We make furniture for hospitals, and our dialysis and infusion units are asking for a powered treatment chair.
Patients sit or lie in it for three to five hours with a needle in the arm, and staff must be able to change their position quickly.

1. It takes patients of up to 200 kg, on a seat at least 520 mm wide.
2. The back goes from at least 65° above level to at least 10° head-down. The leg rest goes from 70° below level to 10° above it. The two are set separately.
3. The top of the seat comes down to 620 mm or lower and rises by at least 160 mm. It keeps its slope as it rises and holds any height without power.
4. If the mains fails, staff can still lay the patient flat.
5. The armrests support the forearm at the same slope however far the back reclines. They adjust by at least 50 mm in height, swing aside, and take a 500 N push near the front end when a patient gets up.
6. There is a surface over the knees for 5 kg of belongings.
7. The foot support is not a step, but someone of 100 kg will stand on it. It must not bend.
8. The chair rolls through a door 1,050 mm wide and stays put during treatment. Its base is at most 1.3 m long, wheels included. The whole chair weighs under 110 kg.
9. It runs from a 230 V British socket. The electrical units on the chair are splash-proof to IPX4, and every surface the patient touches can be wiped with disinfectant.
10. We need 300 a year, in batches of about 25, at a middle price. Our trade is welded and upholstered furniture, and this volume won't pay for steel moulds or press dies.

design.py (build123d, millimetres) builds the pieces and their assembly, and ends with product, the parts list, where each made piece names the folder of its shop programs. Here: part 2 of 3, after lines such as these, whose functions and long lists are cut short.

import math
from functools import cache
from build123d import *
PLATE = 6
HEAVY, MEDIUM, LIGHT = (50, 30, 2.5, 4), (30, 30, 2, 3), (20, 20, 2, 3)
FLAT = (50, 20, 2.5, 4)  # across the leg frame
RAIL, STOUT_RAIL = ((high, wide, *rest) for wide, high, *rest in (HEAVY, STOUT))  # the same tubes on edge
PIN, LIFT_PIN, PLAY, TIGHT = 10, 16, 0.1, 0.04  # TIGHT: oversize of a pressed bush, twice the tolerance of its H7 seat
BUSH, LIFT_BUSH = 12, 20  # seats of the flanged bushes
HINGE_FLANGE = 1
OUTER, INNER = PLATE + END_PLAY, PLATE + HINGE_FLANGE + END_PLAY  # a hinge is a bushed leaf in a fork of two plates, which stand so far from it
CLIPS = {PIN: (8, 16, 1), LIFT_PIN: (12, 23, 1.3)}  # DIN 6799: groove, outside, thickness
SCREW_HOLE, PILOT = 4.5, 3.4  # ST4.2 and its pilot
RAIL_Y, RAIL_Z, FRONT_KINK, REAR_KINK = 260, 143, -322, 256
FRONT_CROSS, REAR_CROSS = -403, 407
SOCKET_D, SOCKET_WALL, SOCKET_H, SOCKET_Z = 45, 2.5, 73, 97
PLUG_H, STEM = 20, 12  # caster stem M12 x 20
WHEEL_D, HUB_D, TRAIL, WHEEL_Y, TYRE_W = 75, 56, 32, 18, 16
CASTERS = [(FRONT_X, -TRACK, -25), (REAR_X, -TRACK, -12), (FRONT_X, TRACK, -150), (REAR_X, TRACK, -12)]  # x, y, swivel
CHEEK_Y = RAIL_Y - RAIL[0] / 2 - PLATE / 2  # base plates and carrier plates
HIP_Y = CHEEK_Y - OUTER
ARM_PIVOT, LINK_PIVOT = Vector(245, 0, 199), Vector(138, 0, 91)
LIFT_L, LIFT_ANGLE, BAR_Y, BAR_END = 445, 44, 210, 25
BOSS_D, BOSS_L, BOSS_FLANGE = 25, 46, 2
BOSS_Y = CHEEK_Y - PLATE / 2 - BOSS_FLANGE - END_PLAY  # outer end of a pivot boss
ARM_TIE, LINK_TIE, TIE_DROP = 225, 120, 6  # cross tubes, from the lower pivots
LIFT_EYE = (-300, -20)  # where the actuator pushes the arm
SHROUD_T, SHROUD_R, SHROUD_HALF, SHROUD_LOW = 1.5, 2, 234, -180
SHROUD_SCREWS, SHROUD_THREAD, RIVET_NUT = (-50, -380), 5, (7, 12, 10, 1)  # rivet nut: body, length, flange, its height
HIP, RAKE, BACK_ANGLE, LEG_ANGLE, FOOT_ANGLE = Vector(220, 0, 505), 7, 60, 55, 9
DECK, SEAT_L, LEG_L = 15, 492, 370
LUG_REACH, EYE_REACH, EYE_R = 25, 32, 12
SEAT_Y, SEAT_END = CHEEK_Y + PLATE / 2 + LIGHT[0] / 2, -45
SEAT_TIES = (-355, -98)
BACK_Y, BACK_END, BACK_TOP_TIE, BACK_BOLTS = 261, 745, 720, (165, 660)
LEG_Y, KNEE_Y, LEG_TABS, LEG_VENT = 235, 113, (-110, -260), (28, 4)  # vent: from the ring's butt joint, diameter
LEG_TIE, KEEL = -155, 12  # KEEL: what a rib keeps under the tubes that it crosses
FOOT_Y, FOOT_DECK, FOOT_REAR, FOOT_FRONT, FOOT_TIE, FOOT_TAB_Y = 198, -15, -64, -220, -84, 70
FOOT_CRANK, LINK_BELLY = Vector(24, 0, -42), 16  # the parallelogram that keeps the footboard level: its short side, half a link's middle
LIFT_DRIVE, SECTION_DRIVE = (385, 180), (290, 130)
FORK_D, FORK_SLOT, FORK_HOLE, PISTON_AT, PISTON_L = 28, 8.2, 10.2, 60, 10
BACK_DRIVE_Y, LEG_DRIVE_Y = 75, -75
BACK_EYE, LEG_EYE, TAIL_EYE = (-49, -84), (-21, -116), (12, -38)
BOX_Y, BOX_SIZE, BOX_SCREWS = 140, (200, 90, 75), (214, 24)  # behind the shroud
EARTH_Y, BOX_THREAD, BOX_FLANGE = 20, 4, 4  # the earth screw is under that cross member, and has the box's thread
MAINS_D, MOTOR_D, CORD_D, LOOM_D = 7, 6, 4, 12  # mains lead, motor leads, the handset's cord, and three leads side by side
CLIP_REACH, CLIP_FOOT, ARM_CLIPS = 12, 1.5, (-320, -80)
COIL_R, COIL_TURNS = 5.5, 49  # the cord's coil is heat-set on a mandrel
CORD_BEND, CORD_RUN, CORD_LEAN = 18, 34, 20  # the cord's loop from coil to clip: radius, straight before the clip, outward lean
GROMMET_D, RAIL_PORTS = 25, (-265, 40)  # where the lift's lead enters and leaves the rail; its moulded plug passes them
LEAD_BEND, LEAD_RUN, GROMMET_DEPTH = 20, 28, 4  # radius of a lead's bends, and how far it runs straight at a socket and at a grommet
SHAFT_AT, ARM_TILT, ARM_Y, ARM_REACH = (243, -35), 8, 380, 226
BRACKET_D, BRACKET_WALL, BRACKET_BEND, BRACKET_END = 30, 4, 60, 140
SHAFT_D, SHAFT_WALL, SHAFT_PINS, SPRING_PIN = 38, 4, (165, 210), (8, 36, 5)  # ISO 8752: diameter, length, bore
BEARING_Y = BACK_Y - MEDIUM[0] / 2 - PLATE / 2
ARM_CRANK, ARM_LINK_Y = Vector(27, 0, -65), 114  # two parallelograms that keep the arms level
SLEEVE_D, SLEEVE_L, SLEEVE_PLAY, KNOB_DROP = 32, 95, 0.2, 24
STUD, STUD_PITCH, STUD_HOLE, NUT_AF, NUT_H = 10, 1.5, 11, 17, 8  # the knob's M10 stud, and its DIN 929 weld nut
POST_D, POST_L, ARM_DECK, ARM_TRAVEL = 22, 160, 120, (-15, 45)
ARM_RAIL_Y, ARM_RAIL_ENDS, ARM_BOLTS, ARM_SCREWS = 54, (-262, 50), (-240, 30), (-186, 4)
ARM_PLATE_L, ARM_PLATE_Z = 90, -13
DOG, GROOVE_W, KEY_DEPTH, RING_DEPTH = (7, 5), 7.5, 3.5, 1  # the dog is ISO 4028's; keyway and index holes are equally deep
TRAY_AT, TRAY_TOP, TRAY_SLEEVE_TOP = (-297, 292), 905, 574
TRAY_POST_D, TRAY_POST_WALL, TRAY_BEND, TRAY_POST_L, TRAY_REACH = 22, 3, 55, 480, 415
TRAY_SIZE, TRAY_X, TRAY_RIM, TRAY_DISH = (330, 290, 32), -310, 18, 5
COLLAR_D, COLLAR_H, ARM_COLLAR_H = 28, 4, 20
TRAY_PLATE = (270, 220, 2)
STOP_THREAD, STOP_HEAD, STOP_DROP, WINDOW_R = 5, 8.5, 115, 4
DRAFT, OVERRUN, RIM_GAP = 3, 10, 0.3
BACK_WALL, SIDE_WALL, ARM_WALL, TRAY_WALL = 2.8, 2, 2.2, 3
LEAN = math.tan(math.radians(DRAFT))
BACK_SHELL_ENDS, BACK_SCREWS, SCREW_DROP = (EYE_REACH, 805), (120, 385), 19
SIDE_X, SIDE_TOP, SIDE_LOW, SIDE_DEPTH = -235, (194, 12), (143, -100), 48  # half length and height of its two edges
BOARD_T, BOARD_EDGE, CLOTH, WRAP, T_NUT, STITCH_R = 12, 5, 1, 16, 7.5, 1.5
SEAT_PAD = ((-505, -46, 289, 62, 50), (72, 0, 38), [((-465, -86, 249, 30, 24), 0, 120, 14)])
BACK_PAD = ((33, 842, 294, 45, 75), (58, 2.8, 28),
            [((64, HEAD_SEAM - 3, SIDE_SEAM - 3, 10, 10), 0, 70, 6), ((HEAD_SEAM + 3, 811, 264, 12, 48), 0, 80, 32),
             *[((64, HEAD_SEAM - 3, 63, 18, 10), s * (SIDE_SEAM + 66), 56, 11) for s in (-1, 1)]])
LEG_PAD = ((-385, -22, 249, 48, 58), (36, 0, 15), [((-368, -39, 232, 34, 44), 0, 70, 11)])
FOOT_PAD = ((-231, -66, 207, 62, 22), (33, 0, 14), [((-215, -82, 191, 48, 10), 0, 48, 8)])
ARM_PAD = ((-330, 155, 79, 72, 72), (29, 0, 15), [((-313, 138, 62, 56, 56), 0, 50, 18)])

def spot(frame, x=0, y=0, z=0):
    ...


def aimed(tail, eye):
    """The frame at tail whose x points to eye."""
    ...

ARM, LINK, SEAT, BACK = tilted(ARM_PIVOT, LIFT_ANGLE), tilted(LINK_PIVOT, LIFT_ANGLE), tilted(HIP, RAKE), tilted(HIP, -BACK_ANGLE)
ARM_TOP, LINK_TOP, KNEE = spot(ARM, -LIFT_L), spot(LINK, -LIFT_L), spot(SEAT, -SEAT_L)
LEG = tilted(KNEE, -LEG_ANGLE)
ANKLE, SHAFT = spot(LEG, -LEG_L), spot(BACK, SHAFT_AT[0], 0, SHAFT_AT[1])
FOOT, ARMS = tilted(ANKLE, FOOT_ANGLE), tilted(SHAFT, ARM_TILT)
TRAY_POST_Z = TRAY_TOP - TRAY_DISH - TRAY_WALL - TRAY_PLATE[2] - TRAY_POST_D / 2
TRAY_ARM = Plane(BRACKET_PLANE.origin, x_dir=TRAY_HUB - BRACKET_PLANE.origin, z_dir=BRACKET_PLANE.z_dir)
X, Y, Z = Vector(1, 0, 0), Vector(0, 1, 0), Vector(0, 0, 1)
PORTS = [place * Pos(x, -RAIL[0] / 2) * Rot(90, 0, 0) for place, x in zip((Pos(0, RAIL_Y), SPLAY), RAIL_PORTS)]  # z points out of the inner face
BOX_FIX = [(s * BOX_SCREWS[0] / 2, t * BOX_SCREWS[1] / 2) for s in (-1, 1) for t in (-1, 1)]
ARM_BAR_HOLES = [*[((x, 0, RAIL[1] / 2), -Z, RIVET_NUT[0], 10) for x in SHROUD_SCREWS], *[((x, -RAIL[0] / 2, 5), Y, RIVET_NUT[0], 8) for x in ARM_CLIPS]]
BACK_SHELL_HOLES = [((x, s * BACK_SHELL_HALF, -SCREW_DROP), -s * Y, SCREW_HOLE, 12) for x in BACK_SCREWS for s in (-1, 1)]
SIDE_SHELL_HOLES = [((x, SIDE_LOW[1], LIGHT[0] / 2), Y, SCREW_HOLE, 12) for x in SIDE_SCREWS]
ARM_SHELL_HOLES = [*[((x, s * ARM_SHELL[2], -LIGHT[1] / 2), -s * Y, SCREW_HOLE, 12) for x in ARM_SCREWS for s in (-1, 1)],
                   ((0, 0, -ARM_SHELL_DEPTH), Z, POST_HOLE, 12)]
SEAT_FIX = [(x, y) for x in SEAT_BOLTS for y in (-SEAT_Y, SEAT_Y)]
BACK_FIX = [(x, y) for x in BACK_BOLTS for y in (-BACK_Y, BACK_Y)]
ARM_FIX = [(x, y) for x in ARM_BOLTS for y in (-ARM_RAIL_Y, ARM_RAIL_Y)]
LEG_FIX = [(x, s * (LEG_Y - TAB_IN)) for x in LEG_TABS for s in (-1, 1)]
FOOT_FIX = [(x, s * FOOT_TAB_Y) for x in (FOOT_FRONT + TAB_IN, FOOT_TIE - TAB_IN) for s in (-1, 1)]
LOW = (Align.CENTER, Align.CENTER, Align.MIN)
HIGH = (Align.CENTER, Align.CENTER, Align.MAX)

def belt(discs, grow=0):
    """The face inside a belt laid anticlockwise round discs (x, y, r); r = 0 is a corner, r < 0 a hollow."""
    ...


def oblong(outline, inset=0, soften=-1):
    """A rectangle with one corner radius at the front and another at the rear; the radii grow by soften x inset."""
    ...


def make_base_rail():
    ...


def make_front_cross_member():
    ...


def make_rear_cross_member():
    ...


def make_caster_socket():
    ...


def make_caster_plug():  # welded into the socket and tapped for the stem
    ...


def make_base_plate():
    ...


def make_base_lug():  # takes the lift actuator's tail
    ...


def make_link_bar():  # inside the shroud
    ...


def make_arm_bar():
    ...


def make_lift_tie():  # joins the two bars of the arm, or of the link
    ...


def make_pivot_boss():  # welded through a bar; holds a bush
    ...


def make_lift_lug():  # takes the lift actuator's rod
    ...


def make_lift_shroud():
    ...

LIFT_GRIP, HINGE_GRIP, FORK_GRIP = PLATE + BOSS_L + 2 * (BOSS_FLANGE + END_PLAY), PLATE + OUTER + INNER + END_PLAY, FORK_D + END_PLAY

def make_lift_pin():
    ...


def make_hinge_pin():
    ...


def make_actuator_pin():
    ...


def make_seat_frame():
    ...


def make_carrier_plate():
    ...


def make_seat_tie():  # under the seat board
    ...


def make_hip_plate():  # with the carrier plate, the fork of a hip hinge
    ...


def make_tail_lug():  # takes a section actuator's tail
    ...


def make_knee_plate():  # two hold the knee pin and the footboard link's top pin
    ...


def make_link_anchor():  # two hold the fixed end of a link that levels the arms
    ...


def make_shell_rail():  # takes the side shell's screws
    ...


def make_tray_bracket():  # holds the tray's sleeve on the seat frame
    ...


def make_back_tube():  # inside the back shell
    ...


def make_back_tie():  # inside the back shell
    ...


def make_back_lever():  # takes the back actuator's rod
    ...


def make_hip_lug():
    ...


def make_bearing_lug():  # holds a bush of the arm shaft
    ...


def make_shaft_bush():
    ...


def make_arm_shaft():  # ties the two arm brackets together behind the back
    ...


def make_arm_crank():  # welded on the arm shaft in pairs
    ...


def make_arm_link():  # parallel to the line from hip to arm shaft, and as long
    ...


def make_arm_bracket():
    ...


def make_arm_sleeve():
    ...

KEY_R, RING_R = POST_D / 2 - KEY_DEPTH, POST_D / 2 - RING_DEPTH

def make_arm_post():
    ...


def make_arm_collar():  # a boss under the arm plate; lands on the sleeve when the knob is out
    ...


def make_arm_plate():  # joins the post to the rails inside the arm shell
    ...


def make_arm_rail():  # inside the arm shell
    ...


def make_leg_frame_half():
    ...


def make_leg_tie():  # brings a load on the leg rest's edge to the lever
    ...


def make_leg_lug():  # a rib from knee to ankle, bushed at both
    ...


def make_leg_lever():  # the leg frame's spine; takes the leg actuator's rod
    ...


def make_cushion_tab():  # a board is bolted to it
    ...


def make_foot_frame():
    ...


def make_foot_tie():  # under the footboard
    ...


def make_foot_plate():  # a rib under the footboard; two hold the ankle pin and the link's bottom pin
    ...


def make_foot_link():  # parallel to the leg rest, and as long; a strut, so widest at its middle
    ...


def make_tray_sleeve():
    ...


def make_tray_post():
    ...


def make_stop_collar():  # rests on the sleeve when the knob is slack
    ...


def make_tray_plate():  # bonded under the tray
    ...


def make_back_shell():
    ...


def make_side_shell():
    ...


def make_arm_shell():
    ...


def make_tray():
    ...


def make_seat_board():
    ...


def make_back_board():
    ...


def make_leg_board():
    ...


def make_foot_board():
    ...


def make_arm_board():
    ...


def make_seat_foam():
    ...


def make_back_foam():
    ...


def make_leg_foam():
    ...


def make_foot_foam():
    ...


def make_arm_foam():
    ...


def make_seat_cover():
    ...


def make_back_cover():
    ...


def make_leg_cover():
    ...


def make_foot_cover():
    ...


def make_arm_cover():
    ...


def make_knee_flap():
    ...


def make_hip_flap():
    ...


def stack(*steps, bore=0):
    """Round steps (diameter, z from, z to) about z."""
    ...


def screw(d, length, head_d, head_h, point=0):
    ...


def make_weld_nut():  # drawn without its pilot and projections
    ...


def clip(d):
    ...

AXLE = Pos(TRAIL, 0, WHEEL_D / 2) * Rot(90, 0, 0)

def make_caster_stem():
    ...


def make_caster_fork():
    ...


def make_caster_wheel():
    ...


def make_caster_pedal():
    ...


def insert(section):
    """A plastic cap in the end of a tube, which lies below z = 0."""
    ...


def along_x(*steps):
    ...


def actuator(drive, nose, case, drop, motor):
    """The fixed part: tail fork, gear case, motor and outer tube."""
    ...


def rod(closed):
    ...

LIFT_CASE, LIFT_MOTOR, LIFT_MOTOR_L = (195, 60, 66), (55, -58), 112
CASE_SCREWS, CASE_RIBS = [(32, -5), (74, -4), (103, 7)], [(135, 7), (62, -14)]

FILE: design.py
def make_lift_actuator():
    with BuildPart() as fittings:
        for size, start, length in (((66, 70, 12), -20, 20 + LIFT_MOTOR_L), ((72, 76, 15), LIFT_CASE[1] / 2, 6)):  # motor, and its flange
            with BuildSketch(Plane.XZ.offset(start)):
                with Locations(LIFT_MOTOR):
                    RectangleRounded(*size)
            extrude(amount=length)
        with BuildSketch(Plane.XZ.offset(LIFT_CASE[1] / 2)):
            with Locations(CASE_SCREWS):
                Circle(3)
            with Locations(CASE_RIBS):
                SlotOverall(50, 4)
        extrude(amount=1.5, both=True)
        add(along_x((48, 210, 228), (45, 262, 270)))  # the case's nose, and the guide ring
    return actuator(LIFT_DRIVE, 90, LIFT_CASE, 9, fittings.part)


def make_motor_cover():
    with BuildPart() as piece:
        with BuildSketch(Plane.XZ.offset(LIFT_MOTOR_L)):
            with Locations(LIFT_MOTOR):
                RectangleRounded(56, 40, 6)
        extrude(amount=14, taper=10)
    return piece.part


SECTION_MOTOR = (53, 100)


def make_section_actuator():  # under the seat
    return actuator(SECTION_DRIVE, 55, (62, 60, 60), 0, Pos(SECTION_MOTOR[0], 0, 0) * Rot(-90, 0, 0) * stack((52, 25, SECTION_MOTOR[1])))


STUD_L = 20


def make_knob():
    with BuildPart() as piece:
        with BuildSketch(Plane.XY.offset(STUD_L + 5)):
            Circle(15)
            with PolarLocations(13, 7):
                Circle(5.5)
        extrude(amount=12)
        chamfer(piece.faces().sort_by(Axis.Z)[-1].edges(), 1.5)
        add(stack((DOG[0], 0, DOG[1]), (STUD, DOG[1], STUD_L), (17, STUD_L, STUD_L + 5)))
    return piece.part


def make_staple():  # under the boards
    with BuildPart() as piece:
        Box(12.8, 0.9, 8, align=LOW)
        with Locations((0, 0, 0.6)):
            Box(11.6, 1, 8, align=LOW, mode=Mode.SUBTRACT)
    return piece.part


SOCKETS, SOCKET_RISE = {"lift": (80, -20), "back": (35, -20), "leg": (5, -20), "handset": (-25, -20), "earth": (-80, -20)}, 8
MAINS_INLET = Pos(70, -BOX_SIZE[1] / 2, -BOX_SIZE[2] / 2) * Rot(90, 0, 0)


def make_strain_relief():  # its collar is caught behind the box's wall
    return stack((18, -6, -3), (14, -3, 0), (18, 0, 10), (11, 10, 24), bore=MAINS_D)


def make_control_box():  # holds the back-up battery too
    with BuildPart() as piece:
        Box(*BOX_SIZE, align=HIGH)
        fillet(piece.edges().filter_by(Axis.Z), 8)
        Box(BOX_SCREWS[0] + 12, BOX_SCREWS[1] + 14, BOX_FLANGE, align=HIGH)
        with Locations(BOX_FIX):
            Hole(SCREW_HOLE / 2)
        with Locations([(x, y, -BOX_SIZE[2]) for x, y in SOCKETS.values()]):
            Cylinder(8, SOCKET_RISE, align=HIGH)
        add(MAINS_INLET * make_strain_relief(), mode=Mode.SUBTRACT)
    return piece.part


HANDSET_X, HOOK_X, HANDSET_T, HANDSET_Y, KEYS = -64, -7, 20, -BRACKET_D / 2 - 3, (19, 25)


def make_handset():
    """Hangs by its hook on a tube that lies along x."""
    with BuildPart() as piece:
        with BuildSketch(Plane.XZ.offset(-HANDSET_Y)):
            add(belt([(9, 44, 14), (-9, 44, 14), (0, -102, 19)]))
        extrude(amount=HANDSET_T)
        fillet(piece.faces().sort_by(Axis.Y)[0].edges(), 5)
        with BuildSketch(Plane.YZ):
            SlotCenterToCenter(90, BRACKET_D + 8, rotation=90)
            SlotCenterToCenter(90, BRACKET_D, rotation=90, mode=Mode.SUBTRACT)
            Rectangle(60, 80, align=(Align.CENTER, Align.MAX), mode=Mode.SUBTRACT)
        add(Pos(HOOK_X, 0, -45) * extrude(amount=9, both=True, mode=Mode.PRIVATE))
        add(Pos(HOOK_X - 9, BRACKET_D / 2 + 1.3, -5) * along_x((4, 0, 18)))  # the bead that keeps it on
        add(Pos(0, HANDSET_Y - HANDSET_T / 2) * stack((10, -150, -118)))
    return piece.part


def make_handset_key():
    with BuildPart() as piece:
        with BuildSketch(Plane.XZ):
            SlotOverall(17, 12, rotation=90)
        extrude(amount=1.2)
    return piece.part


def make_mains_plug():  # BS 1363, on the floor behind the chair
    with BuildPart() as piece:
        Box(50, 50, 20, align=LOW)
        fillet(piece.edges().filter_by(Axis.Z), 10)
        with Locations((-11.1, -11.1, 20), (-11.1, 11.1, 20)):
            Box(4, 6.35, 17.7, align=LOW)
        with Locations((11.1, 0, 20)):
            Box(8, 4, 22.7, align=LOW)
    return piece.part


def grommet(bore=0):  # in the inner face of a base rail
    return stack((GROMMET_D, -RAIL[2], 0), (GROMMET_D + 5, 0, 2), (GROMMET_D + 3, -RAIL[2] - 2, -RAIL[2]), bore=bore)


def p_clip(d, hole):
    r = d / 2 + 1
    with BuildPart() as piece:
        with BuildSketch(Plane.XZ):
            with Locations((-5, 0)):
                Rectangle(CLIP_REACH + 5, CLIP_FOOT, align=Align.MIN)
            with Locations((CLIP_REACH, r + 0.5)):
                Circle(r)
                Circle(d / 2, mode=Mode.SUBTRACT)
        extrude(amount=5, both=True)
        Hole(hole / 2)
    return piece.part


TAG_T = 0.8


def make_earth_tag():
    with BuildPart() as piece:
        with BuildSketch():
            add(belt([(0, 0, 4), (-9, 0, 2)]))
        extrude(amount=TAG_T)
        add(Pos(0, 0, 2.2) * along_x((4, -16, -7)))
        Hole(2.15)
    return piece.part


# ---- Places

SIDES = (-1, 1)  # the patient's left, then right
FLIP = Rot(180, 0, 0)


def upright(frame, x=0, y=0, z=0, turn=0):
    """A plate that stands along the chair."""
    return frame * Pos(x, y, z) * Rot(90, 0, turn)


def across(point, y, side):
    """The frame at a pivot whose z points out to that side."""
    return Pos(point.X, y, point.Z) * Rot(-90 * side, 0, 0)

def leaves(y):
    """Where the plates of a fork stand about the bushed leaf at y, on both sides."""
    return [s * (y + step) for s in SIDES for step in (-INNER, OUTER)]


def facing(frame, at, way):
    return frame * Location(Plane(at, z_dir=way))


def way(frame, x=0, y=0, z=0):
    return [round(v, 4) for v in spot(frame, x, y, z) - frame.position]


WORLD = Location()
RAILS = [Pos(0, 0, RAIL_Z) * FLIP, Pos(0, 0, RAIL_Z)]
LIFT_TAIL = Vector(FRONT_CROSS + RAIL[0] / 2 + EYE_REACH, 0, RAIL_Z - RAIL[1] / 2 + DECK)

DRIVES = {  # tail pin, rod pin, sizes, what it stands on, what it moves
    "lift": (LIFT_TAIL, spot(ARM, LIFT_EYE[0], 0, LIFT_EYE[1]), LIFT_DRIVE, "base", "lift arm"),
    "back": (spot(SEAT, SEAT_TIES[0] + TAIL_EYE[0], BACK_DRIVE_Y, TAIL_EYE[1]), spot(BACK, BACK_EYE[0], BACK_DRIVE_Y, BACK_EYE[1]), SECTION_DRIVE, "seat", "back"),
    "leg": (spot(SEAT, SEAT_TIES[1] - TAIL_EYE[0], LEG_DRIVE_Y, TAIL_EYE[1]), spot(LEG, LEG_EYE[0], LEG_DRIVE_Y, LEG_EYE[1]), SECTION_DRIVE, "seat", "leg rest")}
CASE = {name: aimed(tail, eye) for name, (tail, eye, *_) in DRIVES.items()}
ROD = {name: Pos(eye - tail) * CASE[name] for name, (tail, eye, *_) in DRIVES.items()}
FORKS = [across(p, p.Y - FORK_D / 2, -1) for tail, eye, *_ in DRIVES.values() for p in (tail, eye)]
PIVOTS = [across(p, s * BOSS_Y, s) for p in (LINK_PIVOT, LINK_TOP, ARM_PIVOT, ARM_TOP) for s in SIDES]
BOSS_ENDS = [end for place in PIVOTS for end in (place, place * Pos(0, 0, -BOSS_L) * FLIP)]
HINGE_LINES = [(HIP, HIP_Y), *[(p, KNEE_Y) for p in (KNEE, ANKLE, KNEE + FOOT_CRANK, ANKLE + FOOT_CRANK)], *[(p + ARM_CRANK, ARM_LINK_Y) for p in (HIP, SHAFT)]]
HINGES = [across(p, s * (y + OUTER + PLATE / 2), s) for p, y in HINGE_LINES for s in SIDES]  # each on the outer face of its fork
BUSHES = [*[place * Pos(0, 0, -OUTER) for place in HINGES], *[place * Pos(0, 0, (PLATE - FORK_D) / 2) for place in FORKS]]
LIFT_HEAD = CHEEK_Y + PLATE / 2 - BOSS_Y
CASTER = [Pos(x, y) * Rot(0, 0, swivel) for x, y, swivel in CASTERS]
PAD = [ARMS * Pos(-ARM_REACH, s * ARM_Y, ARM_DECK) for s in SIDES]
SLEEVES = [*[ARMS * Pos(-ARM_REACH, s * ARM_Y, SLEEVE_L / 2) for s in SIDES], Pos(*TRAY_AT, TRAY_SLEEVE_TOP) * Rot(0, 0, -90)]
CLAMPS = [place * Pos(0, 0, -KNOB_DROP) * Rot(0, -90, 0) for place in SLEEVES]
SIDE = [SEAT * Pos(SIDE_X, s * (CHEEK_Y + PLATE / 2), 0) * Rot(0, 0, 90 + 90 * s) * Rot(90, 0, 0) for s in SIDES]
SEAT_TOP, BACK_TOP, LEG_TOP, FOOT_TOP = SEAT * Pos(0, 0, DECK), BACK * Pos(0, 0, DECK), LEG * Pos(0, 0, DECK), FOOT * Pos(0, 0, FOOT_DECK)
CUSHIONS = [(SEAT_TOP, SEAT_FIX, SEAT_PAD), *[(place, ARM_FIX, ARM_PAD) for place in PAD], (BACK_TOP, BACK_FIX, BACK_PAD), (LEG_TOP, LEG_FIX, LEG_PAD), (FOOT_TOP, FOOT_FIX, FOOT_PAD)]
FIXINGS = [place * Pos(x, y) for place, bolts, _ in CUSHIONS for x, y in bolts]
STAPLES = 10  # to a cushion; an upholsterer sets them closer
STAPLED = [place * Location(Plane(hem @ (k / STAPLES), x_dir=hem % (k / STAPLES), z_dir=Z))
           for place, _, pad in CUSHIONS for hem in [oblong(pad[0], WRAP - 4).wire()] for k in range(STAPLES)]
STOP = SLEEVES[2] * Pos(TRAY_POST_D / 2, 0, -STOP_DROP) * Rot(0, 90, 0)
BAR_CAPS = [frame * Pos(x, s * BAR_Y) * Rot(0, turn, 0) for frame in (LINK, ARM) for x, turn in ((BAR_END, 90), (-LIFT_L - BAR_END, -90)) for s in SIDES]
POST_CAPS = [facing(Pos(*TRAY_AT, TRAY_POST_Z), end, end) for end in (-Z * TRAY_POST_L, -X * TRAY_REACH)]
TUBE_CAPS = [*[FOOT_TOP * Pos(FOOT_REAR, s * FOOT_Y, -LIGHT[1] / 2) * Rot(0, 90, 0) for s in SIDES],
             *[SEAT_TOP * Pos(SEAT_END, s * SEAT_Y, -LIGHT[1] / 2) * Rot(0, 90, 0) for s in SIDES], Location(TRAY_ARM) * Rot(0, -90, 0)]
SHROUD_FIX = [ARM * Pos(x, s * BAR_Y, RAIL[1] / 2) for x in SHROUD_SCREWS for s in SIDES]
CLIP_FIX = [ARM * Location(Plane(Vector(at) + Y * BAR_Y, x_dir=Z, z_dir=-Y)) for at, *_ in ARM_BAR_HOLES[-2:]]
BLANKS, GROMMETS = ([rail * port for port in PORTS] for rail in RAILS)
CABLE_CLIPS = [place * Pos(0, 0, RIVET_NUT[3]) for place in CLIP_FIX]
EARTH = Pos(REAR_CROSS, EARTH_Y, RAIL_Z - RAIL[1] / 2) * FLIP
BOX = Location(Plane((REAR_CROSS - RAIL[0] / 2, BOX_Y, RAIL_Z), x_dir=Y, z_dir=X))
HANDSET = ARMS * Pos(HANDSET_X, -ARM_Y)
PLUG = Pos(320, 420, 0) * Rot(0, 0, 90)
SHELL_SCREWS = [  # side shells, back shell, arm shells
    *[facing(place, Vector(at) - Y * (SIDE_WALL - (LIGHT[0] / 2 - 4) * LEAN), -Y) for place in SIDE for at, *_ in SIDE_SHELL_HOLES],
    *[facing(BACK_TOP, Vector(at) - inward * (BACK_WALL - (SCREW_DROP - 5) * LEAN), -inward) for at, inward, *_ in BACK_SHELL_HOLES],
    *[facing(place, Vector(at) - inward * (ARM_WALL - 0.2), -inward) for place in PAD for at, inward, *_ in ARM_SHELL_HOLES[:-1]]]
CORD_CLIP = Location(Plane(SHELL_SCREWS[1].position, x_dir=-Y, z_dir=way(SEAT, z=-1))) * Pos(0, 0, -4 * LEAN) * Rot(0, DRAFT, 0)  # under a screw of the side shell
SHELL_SCREWS[1] *= Pos(0, 0, CLIP_FOOT)

if __name__ == "__main__":
    def copies(piece, places):
        return [place * piece for place in places]

    assembly = Compound(children=[
        *copies(make_base_rail(), RAILS),  # Base rail
        Pos(FRONT_CROSS, 0, RAIL_Z) * make_front_cross_member(),  # Front cross member-1
        Pos(REAR_CROSS, 0, RAIL_Z) * make_rear_cross_member(),  # Rear cross member-1
        *copies(make_caster_socket(), [Pos(x, y, SOCKET_Z) for x, y, _ in CASTERS]),  # Caster socket
        *copies(make_caster_plug(), [Pos(x, y, SOCKET_Z) for x, y, _ in CASTERS]),  # Caster plug
        *copies(insert((SOCKET_D, SOCKET_WALL)), [Pos(x, y, SOCKET_Z + SOCKET_H) for x, y, _ in CASTERS]),  # Socket cap
        *copies(make_caster_stem(), CASTER),  # Caster stem
        *copies(make_caster_fork(), CASTER),  # Caster fork
        *copies(make_caster_pedal(), CASTER),  # Caster pedal
        *copies(make_caster_wheel(), [place * AXLE * Pos(0, 0, s * WHEEL_Y) for place in CASTER for s in SIDES]),  # Caster wheel
        *copies(make_base_plate(), [upright(Pos(ARM_PIVOT), y=s * CHEEK_Y) for s in SIDES]),  # Base plate
        upright(Pos(LIFT_TAIL), turn=180) * make_base_lug(),  # Base lug-1

        *copies(make_link_bar(), [LINK * Pos(0, s * BAR_Y) for s in SIDES]),  # Link bar
        *copies(make_arm_bar(), [ARM * Pos(0, s * BAR_Y) for s in SIDES]),  # Arm bar
        *copies(make_lift_tie(), [LINK * Pos(-LINK_TIE, 0), ARM * Pos(-ARM_TIE, 0, -TIE_DROP)]),  # Lift tie
        upright(ARM) * make_lift_lug(),  # Lift lug-1
        *copies(insert(HEAVY), BAR_CAPS),  # Bar cap
        *copies(make_pivot_boss(), PIVOTS),  # Pivot boss
        *copies(stack((LIFT_BUSH + TIGHT, BOSS_FLANGE - 20, 0), (24, 0, BOSS_FLANGE), bore=LIFT_PIN), BOSS_ENDS),  # Lift bush
        *copies(make_lift_pin(), [place * Pos(0, 0, LIFT_HEAD) for place in PIVOTS]),  # Lift pin
        *copies(clip(LIFT_PIN), [place * Pos(0, 0, LIFT_HEAD - LIFT_GRIP - CLIPS[LIFT_PIN][2]) for place in PIVOTS]),  # Lift clip
        ARM * make_lift_shroud(),  # Lift shroud-1
        *copies(stack((RIVET_NUT[0], -RIVET_NUT[1], 0), (RIVET_NUT[2], 0, RIVET_NUT[3]), bore=SHROUD_THREAD), SHROUD_FIX + CLIP_FIX),  # Rivet nut
        *copies(screw(SHROUD_THREAD, 16, 9.5, 2.75), [place * Pos(0, 0, RIVET_NUT[3] + SHROUD_T) for place in SHROUD_FIX]),  # Shroud screw
        CASE["lift"] * make_lift_actuator(),  # Lift actuator-1
        CASE["lift"] * make_motor_cover(),  # Motor cover-1
        ROD["lift"] * rod(LIFT_DRIVE[0]),  # Lift rod-1
        *copies(make_section_actuator(), [CASE["back"], CASE["leg"] * FLIP]),  # Section actuator
        *copies(rod(SECTION_DRIVE[0]), [ROD["back"], ROD["leg"]]),  # Section rod
        *copies(make_actuator_pin(), FORKS),  # Actuator pin
        *copies(clip(PIN), [place * Pos(0, 0, -FORK_GRIP - CLIPS[PIN][2]) for place in FORKS]),  # Actuator clip

        SEAT_TOP * Pos(0, 0, -LIGHT[1] / 2) * make_seat_frame(),  # Seat frame-1
        *copies(make_carrier_plate(), [upright(SEAT, y=s * CHEEK_Y) for s in SIDES]),  # Carrier plate
        *copies(make_seat_tie(), [SEAT * Pos(x, 0) for x in SEAT_TIES]),  # Seat tie
        *copies(make_tail_lug(), [upright(SEAT, SEAT_TIES[0], BACK_DRIVE_Y), upright(SEAT, SEAT_TIES[1], LEG_DRIVE_Y) * Rot(0, 180, 0)]),  # Tail lug
        *copies(make_knee_plate(), [upright(SEAT, -SEAT_L, y) for y in leaves(KNEE_Y)]),  # Knee plate
        *copies(make_hip_plate(), [upright(SEAT, y=s * (HIP_Y - INNER)) for s in SIDES]),  # Hip plate
        *copies(make_link_anchor(), [upright(SEAT, y=y) for y in leaves(ARM_LINK_Y)]),  # Link anchor
        *copies(make_shell_rail(), [SEAT * Pos(SIDE_X, s * SEAT_Y, SIDE_LOW[1] + LIGHT[1] / 2 + 1.1) for s in SIDES]),  # Shell rail
        *copies(make_side_shell(), SIDE),  # Side shell
        Location(TRAY_ARM) * make_tray_bracket(),  # Tray bracket-1

        BOX * make_control_box(),  # Control box-1
        *copies(screw(BOX_THREAD, 10, 7.6, 2.2), [BOX * Pos(x, y, -BOX_FLANGE) * FLIP for x, y in BOX_FIX]),  # Box screw
        BOX * MAINS_INLET * make_strain_relief(),  # Strain relief-1
        EARTH * make_earth_tag(),  # Earth tag-1
        EARTH * Pos(0, 0, TAG_T) * screw(BOX_THREAD, 6, 7.6, 2.2),  # Earth screw-1
        *copies(grommet(MOTOR_D), GROMMETS),  # Grommet
        *copies(grommet(), BLANKS),  # Blind grommet
        *copies(p_clip(LOOM_D, SHROUD_THREAD + 0.5), CABLE_CLIPS),  # Cable clip
        *copies(screw(SHROUD_THREAD, 16, 9.5, 2.75), [place * Pos(0, 0, CLIP_FOOT) for place in CABLE_CLIPS]),  # Clip screw
        CORD_CLIP * p_clip(CORD_D, SCREW_HOLE),  # Cord clip-1

        *copies(make_back_tube(), [BACK * Pos(0, s * BACK_Y) for s in SIDES]),  # Back tube
        *copies(make_back_tie(), [BACK * Pos(x, 0) for x in (EYE_REACH + HEAVY[0] / 2, BACK_TOP_TIE)]),  # Back tie
        upright(BACK, y=BACK_DRIVE_Y) * make_back_lever(),  # Back lever-1
        *copies(make_hip_lug(), [upright(BACK, y=s * HIP_Y) for s in SIDES]),  # Hip lug
        *copies(insert(MEDIUM), [BACK * Pos(EYE_REACH, s * BACK_Y) * Rot(0, -90, 0) for s in SIDES]),  # Back cap
        *copies(make_bearing_lug(), [upright(BACK, SHAFT_AT[0], s * BEARING_Y, SHAFT_AT[1]) for s in SIDES]),  # Bearing lug
        *copies(make_shaft_bush(), [across(SHAFT, s * (BEARING_Y - PLATE / 2), s) for s in SIDES]),  # Shaft bush
        BACK_TOP * make_back_shell(),  # Back shell-1

        ARMS * make_arm_shaft(),  # Arm shaft-1
        *copies(make_arm_crank(), [upright(aimed(SHAFT, SHAFT + ARM_CRANK), y=y) for y in leaves(ARM_LINK_Y)]),  # Arm crank
        *copies(make_arm_link(), [upright(aimed(HIP + ARM_CRANK, SHAFT + ARM_CRANK), y=s * ARM_LINK_Y) for s in SIDES]),  # Arm link
        *copies(make_arm_bracket(), [ARMS * FLIP, ARMS]),  # Arm bracket
        *copies(stack((SPRING_PIN[0] + TIGHT, -SPRING_PIN[1] / 2, SPRING_PIN[1] / 2), bore=SPRING_PIN[2]), [ARMS * Pos(0, s * y) for s in SIDES for y in SHAFT_PINS]),  # Spring pin
        *copies(make_arm_sleeve(), SLEEVES[:2]),  # Arm sleeve
        SLEEVES[2] * make_tray_sleeve(),  # Tray sleeve-1
        *copies(make_weld_nut(), [place * Pos(0, 0, SLEEVE_D / 2) for place in CLAMPS]),  # Weld nut
        *copies(make_knob(), [place * Pos(0, 0, r) for place, r in zip(CLAMPS, (KEY_R, KEY_R, TRAY_POST_D / 2))]),  # Knob
        *copies(make_arm_post(), [place * Pos(0, 0, ARM_PLATE_Z + PLATE) for place in PAD]),  # Arm post
        *copies(make_arm_collar(), [place * Pos(0, 0, ARM_PLATE_Z - PLATE / 2 - ARM_COLLAR_H) for place in PAD]),  # Arm collar
        *copies(make_arm_plate(), [place * Pos(0, 0, ARM_PLATE_Z) for place in PAD]),  # Arm plate

        *copies(make_arm_rail(), [place * Pos(0, s * ARM_RAIL_Y, -LIGHT[1] / 2) for place in PAD for s in SIDES]),  # Arm rail
        *copies(make_arm_shell(), PAD),  # Arm shell

        *copies(make_leg_frame_half(), [LEG_TOP * Pos(-LEG_L / 2, 0, -LIGHT[1] / 2) * Rot(0, 0, turn) for turn in (0, 180)]),  # Leg frame half
        LEG_TOP * Pos(LEG_TIE, 0, -FLAT[1] / 2) * make_leg_tie(),  # Leg tie-1
        *copies(make_leg_lug(), [upright(LEG, y=s * KNEE_Y) for s in SIDES]),  # Leg lug
        upright(LEG, y=LEG_DRIVE_Y) * make_leg_lever(),  # Leg lever-1
        *copies(make_cushion_tab(), [*[LEG_TOP * Pos(x, y, -PLATE / 2) * Rot(0, 0, math.copysign(90, y)) for x, y in LEG_FIX],
                                     *[FOOT_TOP * Pos(x, y, -PLATE / 2) * Rot(0, 0, 180 * (k < 2)) for k, (x, y) in enumerate(FOOT_FIX)]]),  # Cushion tab
        FOOT_TOP * Pos(0, 0, -LIGHT[1] / 2) * make_foot_frame(),  # Foot frame-1
        FOOT_TOP * Pos(FOOT_TIE, 0, -LIGHT[1] / 2) * make_foot_tie(),  # Foot tie-1
        *copies(make_foot_plate(), [upright(FOOT, y=y) for y in leaves(KNEE_Y)]),  # Foot plate
        *copies(insert(LIGHT), TUBE_CAPS),  # Tube cap
        *copies(make_foot_link(), [upright(aimed(ANKLE + FOOT_CRANK, KNEE + FOOT_CRANK), y=s * KNEE_Y) for s in SIDES]),  # Foot link
        *copies(stack((BUSH + TIGHT, -PLATE, 0), (18, -PLATE - HINGE_FLANGE, -PLATE), bore=PIN), BUSHES),  # Hinge bush
        *copies(make_hinge_pin(), HINGES),  # Hinge pin
        *copies(clip(PIN), [place * Pos(0, 0, -HINGE_GRIP - CLIPS[PIN][2]) for place in HINGES]),  # Hinge clip

        upright(Pos(*TRAY_AT, TRAY_POST_Z)) * make_tray_post(),  # Tray post-1
        SLEEVES[2] * make_stop_collar(),  # Stop collar-1
        STOP * stack((STOP_THREAD, -6, 0), (STOP_HEAD, 0, 5)),  # Stop screw-1
        *copies(insert((TRAY_POST_D, TRAY_POST_WALL)), POST_CAPS),  # Post cap
        Pos(TRAY_AT[0] + TRAY_X, TRAY_AT[1], TRAY_POST_Z + (TRAY_POST_D + TRAY_PLATE[2]) / 2) * make_tray_plate(),  # Tray plate-1
        Pos(TRAY_AT[0] + TRAY_X, TRAY_AT[1], TRAY_TOP - TRAY_SIZE[2]) * make_tray(),  # Tray-1

        SEAT_TOP * make_seat_board(),  # Seat board-1
        SEAT_TOP * make_seat_foam(),  # Seat foam-1
        SEAT_TOP * make_seat_cover(),  # Seat cover-1
        BACK_TOP * make_back_board(),  # Back board-1
        BACK_TOP * make_back_foam(),  # Back foam-1
        BACK_TOP * make_back_cover(),  # Back cover-1
        LEG_TOP * make_leg_board(),  # Leg board-1
        LEG_TOP * make_leg_foam(),  # Leg foam-1
        LEG_TOP * make_leg_cover(),  # Leg cover-1
        FOOT_TOP * make_foot_board(),  # Foot board-1
        FOOT_TOP * make_foot_foam(),  # Foot foam-1
        FOOT_TOP * make_foot_cover(),  # Foot cover-1
        *copies(make_arm_board(), PAD),  # Arm board
        *copies(make_arm_foam(), PAD),  # Arm foam
        *copies(make_arm_cover(), PAD),  # Arm cover
        upright(SEAT) * make_knee_flap(),  # Knee flap-1
        upright(SEAT) * make_hip_flap(),  # Hip flap-1
        *copies(make_staple(), STAPLED),  # Staple
        *copies(stack((T_NUT, -9, 0), (19, 0, 1), bore=6), [place * Pos(0, 0, BOARD_T) for place in FIXINGS]),  # T-nut
        *copies(screw(6, 12, 10.5, 3.3), [place * FLIP * Pos(0, 0, LIGHT[2]) for place in FIXINGS[:16]]),  # Frame bolt
        *copies(screw(6, 16, 10.5, 3.3), [place * FLIP * Pos(0, 0, PLATE) for place in FIXINGS[16:]]),  # Tab bolt
        *copies(screw(4.2, 13, 8, 3.5, 3.4), SHELL_SCREWS),  # Shell screw

        HANDSET * make_handset(),  # Handset-1
        *copies(make_handset_key(), [HANDSET * Pos(s * KEYS[0] / 2, HANDSET_Y - HANDSET_T, 32 - row * KEYS[1]) for row in range(3) for s in SIDES]),  # Handset key
        PLUG * make_mains_plug(),  # Mains plug-1
    ])

    def n(name, first=1, last=None):
        return [f"{name}-{k}" for k in range(first, (last or first) + 1)]

    def made(material, finish, *names):
        return {name: {"folder": name.lower().replace(" ", "_"), "material": material, "finish": finish} for name in names}

    def bought(what, finish, material, **pieces):
        return {name.replace("_", " "): {"bought": what, "finish": finish, "material": material, "grams": grams} for name, grams in pieces.items()}

    def thread(male, d, pitch, start, end):
        return {"threads": [{"male": male, "d": d, "pitch": pitch, "from": [0, 0, start], "to": [0, 0, end]}]}

    def joined(how, *pairs):
        """Each pair of lists: every copy to its one partner, or copy by copy."""
        return [[a, b, how] for first, second in pairs for a, b in zip(first * (len(second) if len(first) == 1 else 1), second * (len(first) if len(second) == 1 else 1))]

    def hinge(name, on, moves, at, axis=Y, **more):
        return {"name": name, "type": "hinge", "on": on, "moves": moves, "at": at, "axis": axis, **more}

    def put(names, frame, x=0, y=0, z=0):
        """They come from that far along the axes of the frame."""
        return {"put": names, "from": Vector(way(frame, x, y, z)).normalized(), "travel": Vector(x, y, z).length}

    def one_by_one(names, places, **travel):
        return [put([name], place, **travel) for name, place in zip(names, places)]

    def group(name, first, *steps):
        return {"group": name, "steps": [{"put": first}, *steps]}

    def pinned(kind, first, places, travel):
        pins, clips = (n(f"{kind} {part}", first, first + len(places) - 1) for part in ("pin", "clip"))
        return [*one_by_one(pins, places, z=travel), *one_by_one(clips, places, x=-15)]

    def bushed(*numbers):
        return [put(n("Hinge bush", k), BUSHES[k - 1], z=-10) for k in numbers]

    def linked(kind, bush, frame, **travel):
        return [step for k in (0, 1) for step in (
            group(f"{kind} stay {k + 1}", n(f"{kind} link", k + 1), *bushed(bush + k, bush + k + 2)), put([f"@{kind} stay {k + 1}"], frame, **travel))]

    def screwed(first, last):
        return one_by_one(n("Shell screw", first, last), SHELL_SCREWS[first - 1:], z=16)

    def cushion(part, copy, k):
        board, foam, cover = (n(f"{part} {layer}", copy) for layer in ("board", "foam", "cover"))
        top = CUSHIONS[k][0]
        return group(f"cushion {k + 1}", board, put(n("T-nut", 4 * k + 1, 4 * k + 4), top, z=15), put(foam, top, z=20), put(cover, top, z=150),
                     put(n("Staple", STAPLES * k + 1, STAPLES * (k + 1)), top, z=-12))

    def upholstery(part, copy, k):
        return [*[f"{part} {layer}-{copy}" for layer in ("board", "foam", "cover")], *n("T-nut", 4 * k + 1, 4 * k + 4), *n("Staple", STAPLES * k + 1, STAPLES * (k + 1))]

    def hardware(kind, *numbers):
        return [f"{kind} {part}-{k}" for k in numbers for part in ("pin", "clip")]

    def lead(d, *points):
        return {"d": d, "finish": "black rubber", "through": [[body, spot(frame, *at), way(frame, *heading)] for body, frame, at, heading in points]}

    def socket(name):
        return "base", BOX, (*SOCKETS[name], -BOX_SIZE[2] - SOCKET_RISE), (0, 0, 1)

    def bow(hub, first, last, slope=0):
        """A lead on the base runs round the z axis of hub, and ends in its plane."""
        return [("base", hub * Rot(0, 0, angle), (LEAD_BEND, 0, slope * LEAD_BEND * math.radians(angle - last)), (0, 1, slope)) for angle in range(first, last + 1, 30)]

    def looped(name, first, slope=0):
        """A lead turns in a loop in front of the box, and goes straight into its socket."""
        return [*bow(Pos(spot(BOX, *socket(name)[2])) * Pos(-LEAD_RUN, -LEAD_BEND) * FLIP, first, 270, slope), socket(name)]

    def clipped(body, place, d, u=0, v=0):
        return body, place, (CLIP_REACH + u, 0, d / 2 + 1.5 + v), (0, -1, 0)

    def loom(name, u, v):
        """Down the inside of the lift arm to the box; each joint is crossed near its pivot."""
        return [("lift arm", ARM, (-355 + v, 150, u - 5), (0, 1, 0.4)), *[clipped("lift arm", place, LOOM_D, u, v) for place in CABLE_CLIPS],
                ("lift arm", ARM, (-20, 168 - v, u - 5), (1, 0, -0.5)), socket(name)]

    def stroke(name):
        tail, eye, (closed, travel), *_ = DRIVES[name]
        return [round(closed - (eye - tail).length + out, 2) for out in (0, travel)]

    WHITE, MINT, BLACK, GREY = "#f1f1f3 paint", "#8fe6d6 plastic", "black plastic", "#58585a plastic"
    PARTS = [("Seat", 1), ("Arm", 1), ("Arm", 2), ("Back", 1), ("Leg", 1), ("Foot", 1)]  # as in CUSHIONS
    UNITS = {"lift": ["Lift rod-1", "Lift actuator-1", "Motor cover-1"], "back": ["Section rod-1", "Section actuator-1"], "leg": ["Section rod-2", "Section actuator-2"]}
    KINDS = ("Seat", "Back", "Leg", "Foot", "Arm")
    CASTOR = "twin-wheel swivel caster 75 mm with brake, M12 x 20 stem with locking patch, 100 kg rolling, 200 kg standing"
    LIFTER = "linear actuator 24 V DC 8000 N 5 mm/s, 180 mm stroke, self-locking, limit switches, Hall feedback, IPX4"
    PUSHER = "linear actuator 24 V DC 10000 N 4 mm/s, 130 mm stroke, self-locking, limit switches, Hall feedback, IPX4"
    KEYPAD = "handset, six hold-to-run keys, with hook and coiled cord, IPX4"
    pieces = {
        **made("structural steel S355", WHITE, "Base rail", "Front cross member", "Rear cross member", "Caster socket", "Caster plug", "Base plate", "Base lug",
               "Link bar", "Arm bar", "Lift tie", "Lift lug", "Pivot boss", "Seat frame", "Carrier plate", "Seat tie", "Tail lug", "Knee plate", "Hip plate",
               "Link anchor", "Shell rail", "Tray bracket", "Tray sleeve", "Back tube", "Back tie", "Back lever", "Hip lug", "Bearing lug", "Arm shaft", "Arm crank",
               "Arm link", "Arm bracket", "Arm sleeve", "Arm collar", "Arm plate", "Arm rail", "Leg frame half", "Leg tie", "Leg lug", "Leg lever",
               "Cushion tab", "Foot frame", "Foot tie", "Foot plate", "Foot link"),
        **made("steel DC01", WHITE, "Lift shroud"),
        **made("steel C45", "blackened steel", "Lift pin"),
        **made("steel C45", "zinc steel", "Hinge pin", "Actuator pin"),
        **made("structural steel S355", "chrome", "Arm post"),
        **made("acetal (POM)", BLACK, "Shaft bush"),
        **made("stainless steel 304", "stainless steel", "Tray post", "Stop collar", "Tray plate"),
        **made("ABS", "#f1f1f3 plastic", "Back shell", "Side shell", "Arm shell", "Tray"),
        **made("plywood", WHITE, *[f"{kind} board" for kind in KINDS]),
        **made("foam", "#e8dfb8 plastic", *[f"{kind} foam" for kind in KINDS]),
        # The cloth is vinyl-coated; it is cut by knife, and each cover is sewn from panels before it is stretched on
        **made("fabric", MINT, *[f"{kind} cover" for kind in KINDS], "Knee flap", "Hip flap"),
        **bought(CASTOR, "zinc steel", "steel", Caster_stem=70),
        **bought(CASTOR, "#c4c4c6 plastic", "PA6", Caster_fork=170),
        **bought(CASTOR, GREY, "PA6", Caster_wheel=40, Caster_pedal=8),
        **bought(LIFTER, BLACK, "PA6-GF30", Lift_actuator=2300),
        **bought(LIFTER, "#a8a8ac plastic", "PA6-GF30", Motor_cover=30),
        **bought(LIFTER, "blackened steel", "steel", Lift_rod=600),
        **bought(PUSHER, BLACK, "PA6-GF30", Section_actuator=1400),
        **bought(PUSHER, "blackened steel", "steel", Section_rod=400),
        **bought("control box: power supply 230 V AC to 24 V DC 360 W, built-in back-up battery 2 x 12 V 1.2 Ah sealed lead with charger and change-over, "
                 "three relay channels with current limits, Hall inputs, program that lowers the seat as the back goes flat and keeps it down, also on battery, "
                 "T2.5 A fuse, thermal cut-out, class I with earth lead, IPX4", BLACK, "PC-ABS V0", Control_box=2500, Strain_relief=10),
        **bought("serrated ring terminal M4, crimped on the earth lead", "zinc steel", "copper", Earth_tag=1),
        **bought("P-clip for 12 mm bundle", "#f1f1f3 plastic", "PA6", Cable_clip=1),
        **bought("split rubber grommet for 6 mm cable in a 25 mm hole", BLACK, "rubber", Grommet=4),
        **bought("blind rubber grommet for a 25 mm hole", "#f1f1f3 plastic", "rubber", Blind_grommet=4),
        **bought("P-clip for 4 mm cable", "#f1f1f3 plastic", "PA6", Cord_clip=1),
        **bought(KEYPAD, BLACK, "ABS", Handset=180),
        **bought(KEYPAD, "#4a6fd0 plastic", "silicone", Handset_key=1),
        **bought("three-pin mains plug BS 1363 with 5 A fuse, moulded on its three-core lead", BLACK, "PVC", Mains_plug=40),
        **bought("ribbed round tube insert 45 x 2.5", BLACK, "LDPE", Socket_cap=8),
        **bought("ribbed rectangular tube insert 50 x 30 x 2.5", "#f1f1f3 plastic", "LDPE", Bar_cap=7),
        **bought("ribbed round tube insert 22 x 3", BLACK, "LDPE", Post_cap=2),
        **bought("ribbed square tube insert 20 x 2", BLACK, "LDPE", Tube_cap=2),
        **bought("ribbed square tube insert 30 x 2", "#f1f1f3 plastic", "LDPE", Back_cap=4),
        **bought("flanged oil-filled bush 16 x 20 x 20, flange 24 x 2", "bronze", "sintered bronze", Lift_bush=17),
        # Drilled through shaft and bracket in one jig; each pin springs open in its hole and leaves no play
        **bought("heavy spring pin ISO 8752 8 x 36", "blackened steel", "spring steel", Spring_pin=8),
        **bought("flanged PTFE-lined bush 10 x 12 x 7", "bronze", "phosphor bronze", Hinge_bush=3),
        **bought("lobed clamp knob 37 mm, M10 x 20 stud of class 8.8 with dog point", BLACK, "PA6", Knob=32),
        **bought("upholstery staple 80/8", "zinc steel", "steel", Staple=0.1),
        **bought("weld nut DIN 929 M10", WHITE, "steel", Weld_nut=10),
        **bought("flat-head rivet nut M5, grip 0.5 to 3", "zinc steel", "steel", Rivet_nut=2),  # drawn without the bulge that setting raises
        **bought("pronged T-nut DIN 1624 M6 x 9", "zinc steel", "steel", **{"T-nut": 4}),
        # Button-head screws go in with thread locker
        **{name: {"bought": size} for name, size in {
            "Lift clip": "DIN6799 12", "Hinge clip": "DIN6799 8", "Actuator clip": "DIN6799 8", "Stop screw": "ISO4762 M5x6",
            "Frame bolt": "ISO7380 M6x12", "Tab bolt": "ISO7380 M6x16", "Shroud screw": "ISO7380 M5x16", "Clip screw": "ISO7380 M5x16",
            "Box screw": "ISO7380 M4x10", "Earth screw": "ISO7380 M4x6"}.items()},
        "Shell screw": {"bought": "TAPPING 4.2x13", "finish": "blackened steel"}}
    for name, listed in {"Caster stem": thread(True, STEM, 1.75, SOCKET_Z, SOCKET_Z + PLUG_H), "Knob": thread(True, STUD, STUD_PITCH, STUD_L, DOG[1]),
                         "Weld nut": thread(False, STUD, STUD_PITCH, 0, NUT_H), "T-nut": thread(False, 6, 1, -9, 1),
                         "Rivet nut": thread(False, SHROUD_THREAD, 0.8, -RIVET_NUT[1], RIVET_NUT[3])}.items():
        pieces[name].update(listed)

    # The handset's cord hangs in a coil under the seat's side, and turns back to its clip in an easy loop
    sag = Edge.make_spline([Vector(p) for p in ((226, -408, 418), (190, -400, 362), (128, -385, 332), (58, -340, 362), (26, -289, 397))])
    coil = [sag.location_at(k / (4 * COIL_TURNS), x_dir=Y) * Rot(0, 0, 90 * k) for k in range(4 * COIL_TURNS + 1)]
    hub = CORD_CLIP * Pos(CLIP_REACH, CORD_RUN, CORD_D / 2 + CLIP_FOOT) * Rot(0, CORD_LEAN, 0) * Pos(0, 0, CORD_BEND)
    bight = [hub * Rot(angle, 0, 0) for angle in range(135, -1, -45)]

    product = {
        "name": "Electric dialysis chair",
        "yearly": 300,
        "pieces": pieces,
        "bodies": {
            "base": n("Base rail", 1, 2),
            **{f"caster {k}": n("Caster fork", k) for k in range(1, 5)},
            **{f"pedal {k}": n("Caster pedal", k) for k in range(1, 5)},
            **{f"wheel {k}": n("Caster wheel", k) for k in range(1, 9)},
            "lift link": n("Link bar", 1, 2) + n("Lift tie") + n("Pivot boss", 1, 4) + n("Lift bush", 1, 8) + n("Bar cap", 1, 4),
            "lift arm": n("Arm bar", 1, 2) + n("Lift tie", 2) + n("Lift lug") + n("Pivot boss", 5, 8) + n("Lift bush", 9, 16) + n("Lift shroud")
            + n("Bar cap", 5, 8) + n("Rivet nut", 1, 6) + n("Shroud screw", 1, 4) + n("Cable clip", 1, 2) + n("Clip screw", 1, 2) + hardware("Actuator", 2) + n("Hinge bush", 16),
            **{f"{name} case": unit[1:] for name, unit in UNITS.items()},
            **{f"{name} rod": unit[:1] for name, unit in UNITS.items()},
            **{f"knob {k}": n("Knob", k) for k in range(1, 4)},
            "seat": n("Seat frame") + n("Carrier plate", 1, 2) + n("Seat tie", 1, 2) + n("Tail lug", 1, 2) + n("Knee plate", 1, 4) + n("Hip plate", 1, 2) + n("Link anchor", 1, 4)
            + n("Shell rail", 1, 2) + n("Side shell", 1, 2) + n("Shell screw", 1, 4) + n("Tray bracket") + n("Tray sleeve") + n("Weld nut", 3)
            + n("Tube cap", 3, 5) + n("Cord clip") + upholstery("Seat", 1, 0) + n("Frame bolt", 1, 4) + n("Knee flap") + n("Hip flap")
            + n("Hinge bush", 17) + n("Hinge bush", 19) + hardware("Lift", 3, 4, 7, 8) + hardware("Actuator", 3, 5) + hardware("Hinge", 1, 2, 3, 4, 7, 8, 11, 12),

            "back": n("Back tube", 1, 2) + n("Back tie", 1, 2) + n("Hip lug", 1, 2) + n("Back cap", 1, 2) + n("Back lever") + n("Bearing lug", 1, 2) + n("Shaft bush", 1, 2)
            + n("Back shell") + n("Shell screw", 5, 8) + upholstery("Back", 1, 3) + n("Frame bolt", 13, 16) + n("Hinge bush", 1, 2) + n("Hinge bush", 18) + hardware("Actuator", 4),

            "arm brackets": n("Arm shaft") + n("Arm crank", 1, 4) + n("Arm bracket", 1, 2) + n("Spring pin", 1, 4) + n("Arm sleeve", 1, 2)
            + n("Weld nut", 1, 2) + hardware("Hinge", 13, 14) + n("Handset") + n("Handset key", 1, 6),
            **{f"arm link {k}": n("Arm link", k) + n("Hinge bush", k + 10) + n("Hinge bush", k + 12) for k in (1, 2)},
            **{f"armrest {k}": n("Arm post", k) + n("Arm collar", k) + n("Arm plate", k) + n("Arm rail", 2 * k - 1, 2 * k) + n("Arm shell", k) + upholstery("Arm", k, k)
               + n("Frame bolt", 4 * k + 1, 4 * k + 4) + n("Shell screw", 4 * k + 5, 4 * k + 8) for k in (1, 2)},
            "leg rest": n("Leg frame half", 1, 2) + n("Leg tie") + n("Leg lug", 1, 2) + n("Leg lever") + n("Cushion tab", 1, 4) + upholstery("Leg", 1, 4)
            + n("Tab bolt", 1, 4) + n("Hinge bush", 3, 6) + n("Hinge bush", 20) + hardware("Actuator", 6),
            "footboard": n("Foot frame") + n("Foot tie") + n("Foot plate", 1, 4) + n("Cushion tab", 5, 8) + n("Tube cap", 1, 2) + upholstery("Foot", 1, 5)
            + n("Tab bolt", 5, 8) + hardware("Hinge", 5, 6, 9, 10),
            **{f"foot link {k}": n("Foot link", k) + n("Hinge bush", k + 6) + n("Hinge bush", k + 8) for k in (1, 2)},
            "tray": n("Tray post") + n("Stop collar") + n("Stop screw") + n("Post cap", 1, 2) + n("Tray plate") + n("Tray")},
        "joins": [
            *joined("weld",  # MIG in jigs; TIG on the stainless tray post
                    (n("Front cross member"), n("Base rail", 1, 2)), (n("Rear cross member"), n("Base rail", 1, 2)),
                    (n("Base rail"), n("Caster socket", 1, 2)), (n("Base rail", 2), n("Caster socket", 3, 4)), (n("Caster socket", 1, 4), n("Caster plug", 1, 4)),
                    (n("Base rail", 1, 2), n("Base plate", 1, 2)), (n("Front cross member"), n("Base lug")),
                    (n("Lift tie"), n("Link bar", 1, 2)), (n("Link bar", 1, 2) * 2, n("Pivot boss", 1, 4)),
                    (n("Lift tie", 2), n("Arm bar", 1, 2) + n("Lift lug")), (n("Arm bar", 1, 2) * 2, n("Pivot boss", 5, 8)),
                    (n("Seat frame"), n("Carrier plate", 1, 2) + n("Knee plate", 1, 4) + n("Tray bracket")),
                    (n("Seat tie"), n("Carrier plate", 1, 2) + n("Knee plate", 1, 4) + n("Tail lug")),
                    (n("Seat tie", 2), n("Carrier plate", 1, 2) + n("Hip plate", 1, 2) + n("Link anchor", 1, 4) + n("Tail lug", 2)),
                    (n("Carrier plate", 1, 2), n("Shell rail", 1, 2)), (n("Tray sleeve"), n("Tray bracket") + n("Weld nut", 3)),
                    (n("Back tie"), n("Back tube", 1, 2) + n("Hip lug", 1, 2) + n("Back lever")), (n("Back tie", 2), n("Back tube", 1, 2)),
                    (n("Back tube", 1, 2), n("Bearing lug", 1, 2)), (n("Arm shaft"), n("Arm crank", 1, 4)),
                    (n("Arm sleeve", 1, 2) * 2, n("Arm bracket", 1, 2) + n("Weld nut", 1, 2)),
                    *[(n("Arm plate", k), n("Arm post", k) + n("Arm collar", k) + n("Arm rail", 2 * k - 1, 2 * k)) for k in (1, 2)],
                    (n("Leg frame half"), n("Leg frame half", 2) + n("Leg tie") + n("Cushion tab", 1, 2)), (n("Leg frame half", 2), n("Cushion tab", 3, 4)),
                    *[([name], n("Leg lug", 1, 2) + n("Leg lever")) for name in n("Leg frame half", 1, 2) + n("Leg tie")],
                    (n("Foot frame"), n("Foot tie") + n("Foot plate", 1, 4) + n("Cushion tab", 5, 6)), (n("Foot tie"), n("Foot plate", 1, 4) + n("Cushion tab", 7, 8)),
                    (n("Tray post"), n("Tray plate") + n("Stop collar"))),
            *joined("press", (n("Socket cap", 1, 4), n("Caster socket", 1, 4)), (n("Post cap", 1, 2), n("Tray post")), (n("Back cap", 1, 2), n("Back tube", 1, 2)),
                    (n("Tube cap", 1, 5), n("Foot frame") * 2 + n("Seat frame") * 2 + n("Tray bracket")),
                    (n("Bar cap", 1, 8), n("Link bar", 1, 2) * 2 + n("Arm bar", 1, 2) * 2),
                    (n("Lift bush", 1, 16), sorted(n("Pivot boss", 1, 8) * 2)), (n("Shaft bush", 1, 2), n("Bearing lug", 1, 2)),
                    (n("Hinge bush", 1, 14), n("Hip lug", 1, 2) + n("Leg lug", 1, 2) * 2 + n("Foot link", 1, 2) * 2 + n("Arm link", 1, 2) * 2),
                    (n("Hinge bush", 15, 20), n("Base lug") + n("Lift lug") + n("Tail lug") + n("Back lever") + n("Tail lug", 2) + n("Leg lever")),
                    (n("Spring pin", 1, 4), n("Arm shaft")), (n("Spring pin", 1, 4), sorted(n("Arm bracket", 1, 2) * 2)),
                    *[(n(f"{part} board", copy), n("T-nut", 4 * k + 1, 4 * k + 4)) for k, (part, copy) in enumerate(PARTS)]),
            *joined("crimp", (n("Rivet nut", 1, 6), n("Arm bar", 1, 2) * 2 + n("Arm bar", 2) * 2)),
            *joined("glue", (n("Tray"), n("Tray plate")),  # elastic adhesive under the tray, contact adhesive under the foam
                    *[(n(f"{part} board", copy), n(f"{part} foam", copy)) for part, copy in PARTS]),
            # Each flap is sewn to the seat's cover before that goes on; its other edge is held by hook-and-loop tape
            *joined("sew", (n("Knee flap"), n("Seat cover") + n("Leg cover")), (n("Hip flap"), n("Seat cover") + n("Back cover"))),
            *joined("snap", (n("Handset"), n("Arm bracket")), (n("Grommet", 1, 2), n("Base rail", 2)), (n("Blind grommet", 1, 2), n("Base rail")))],
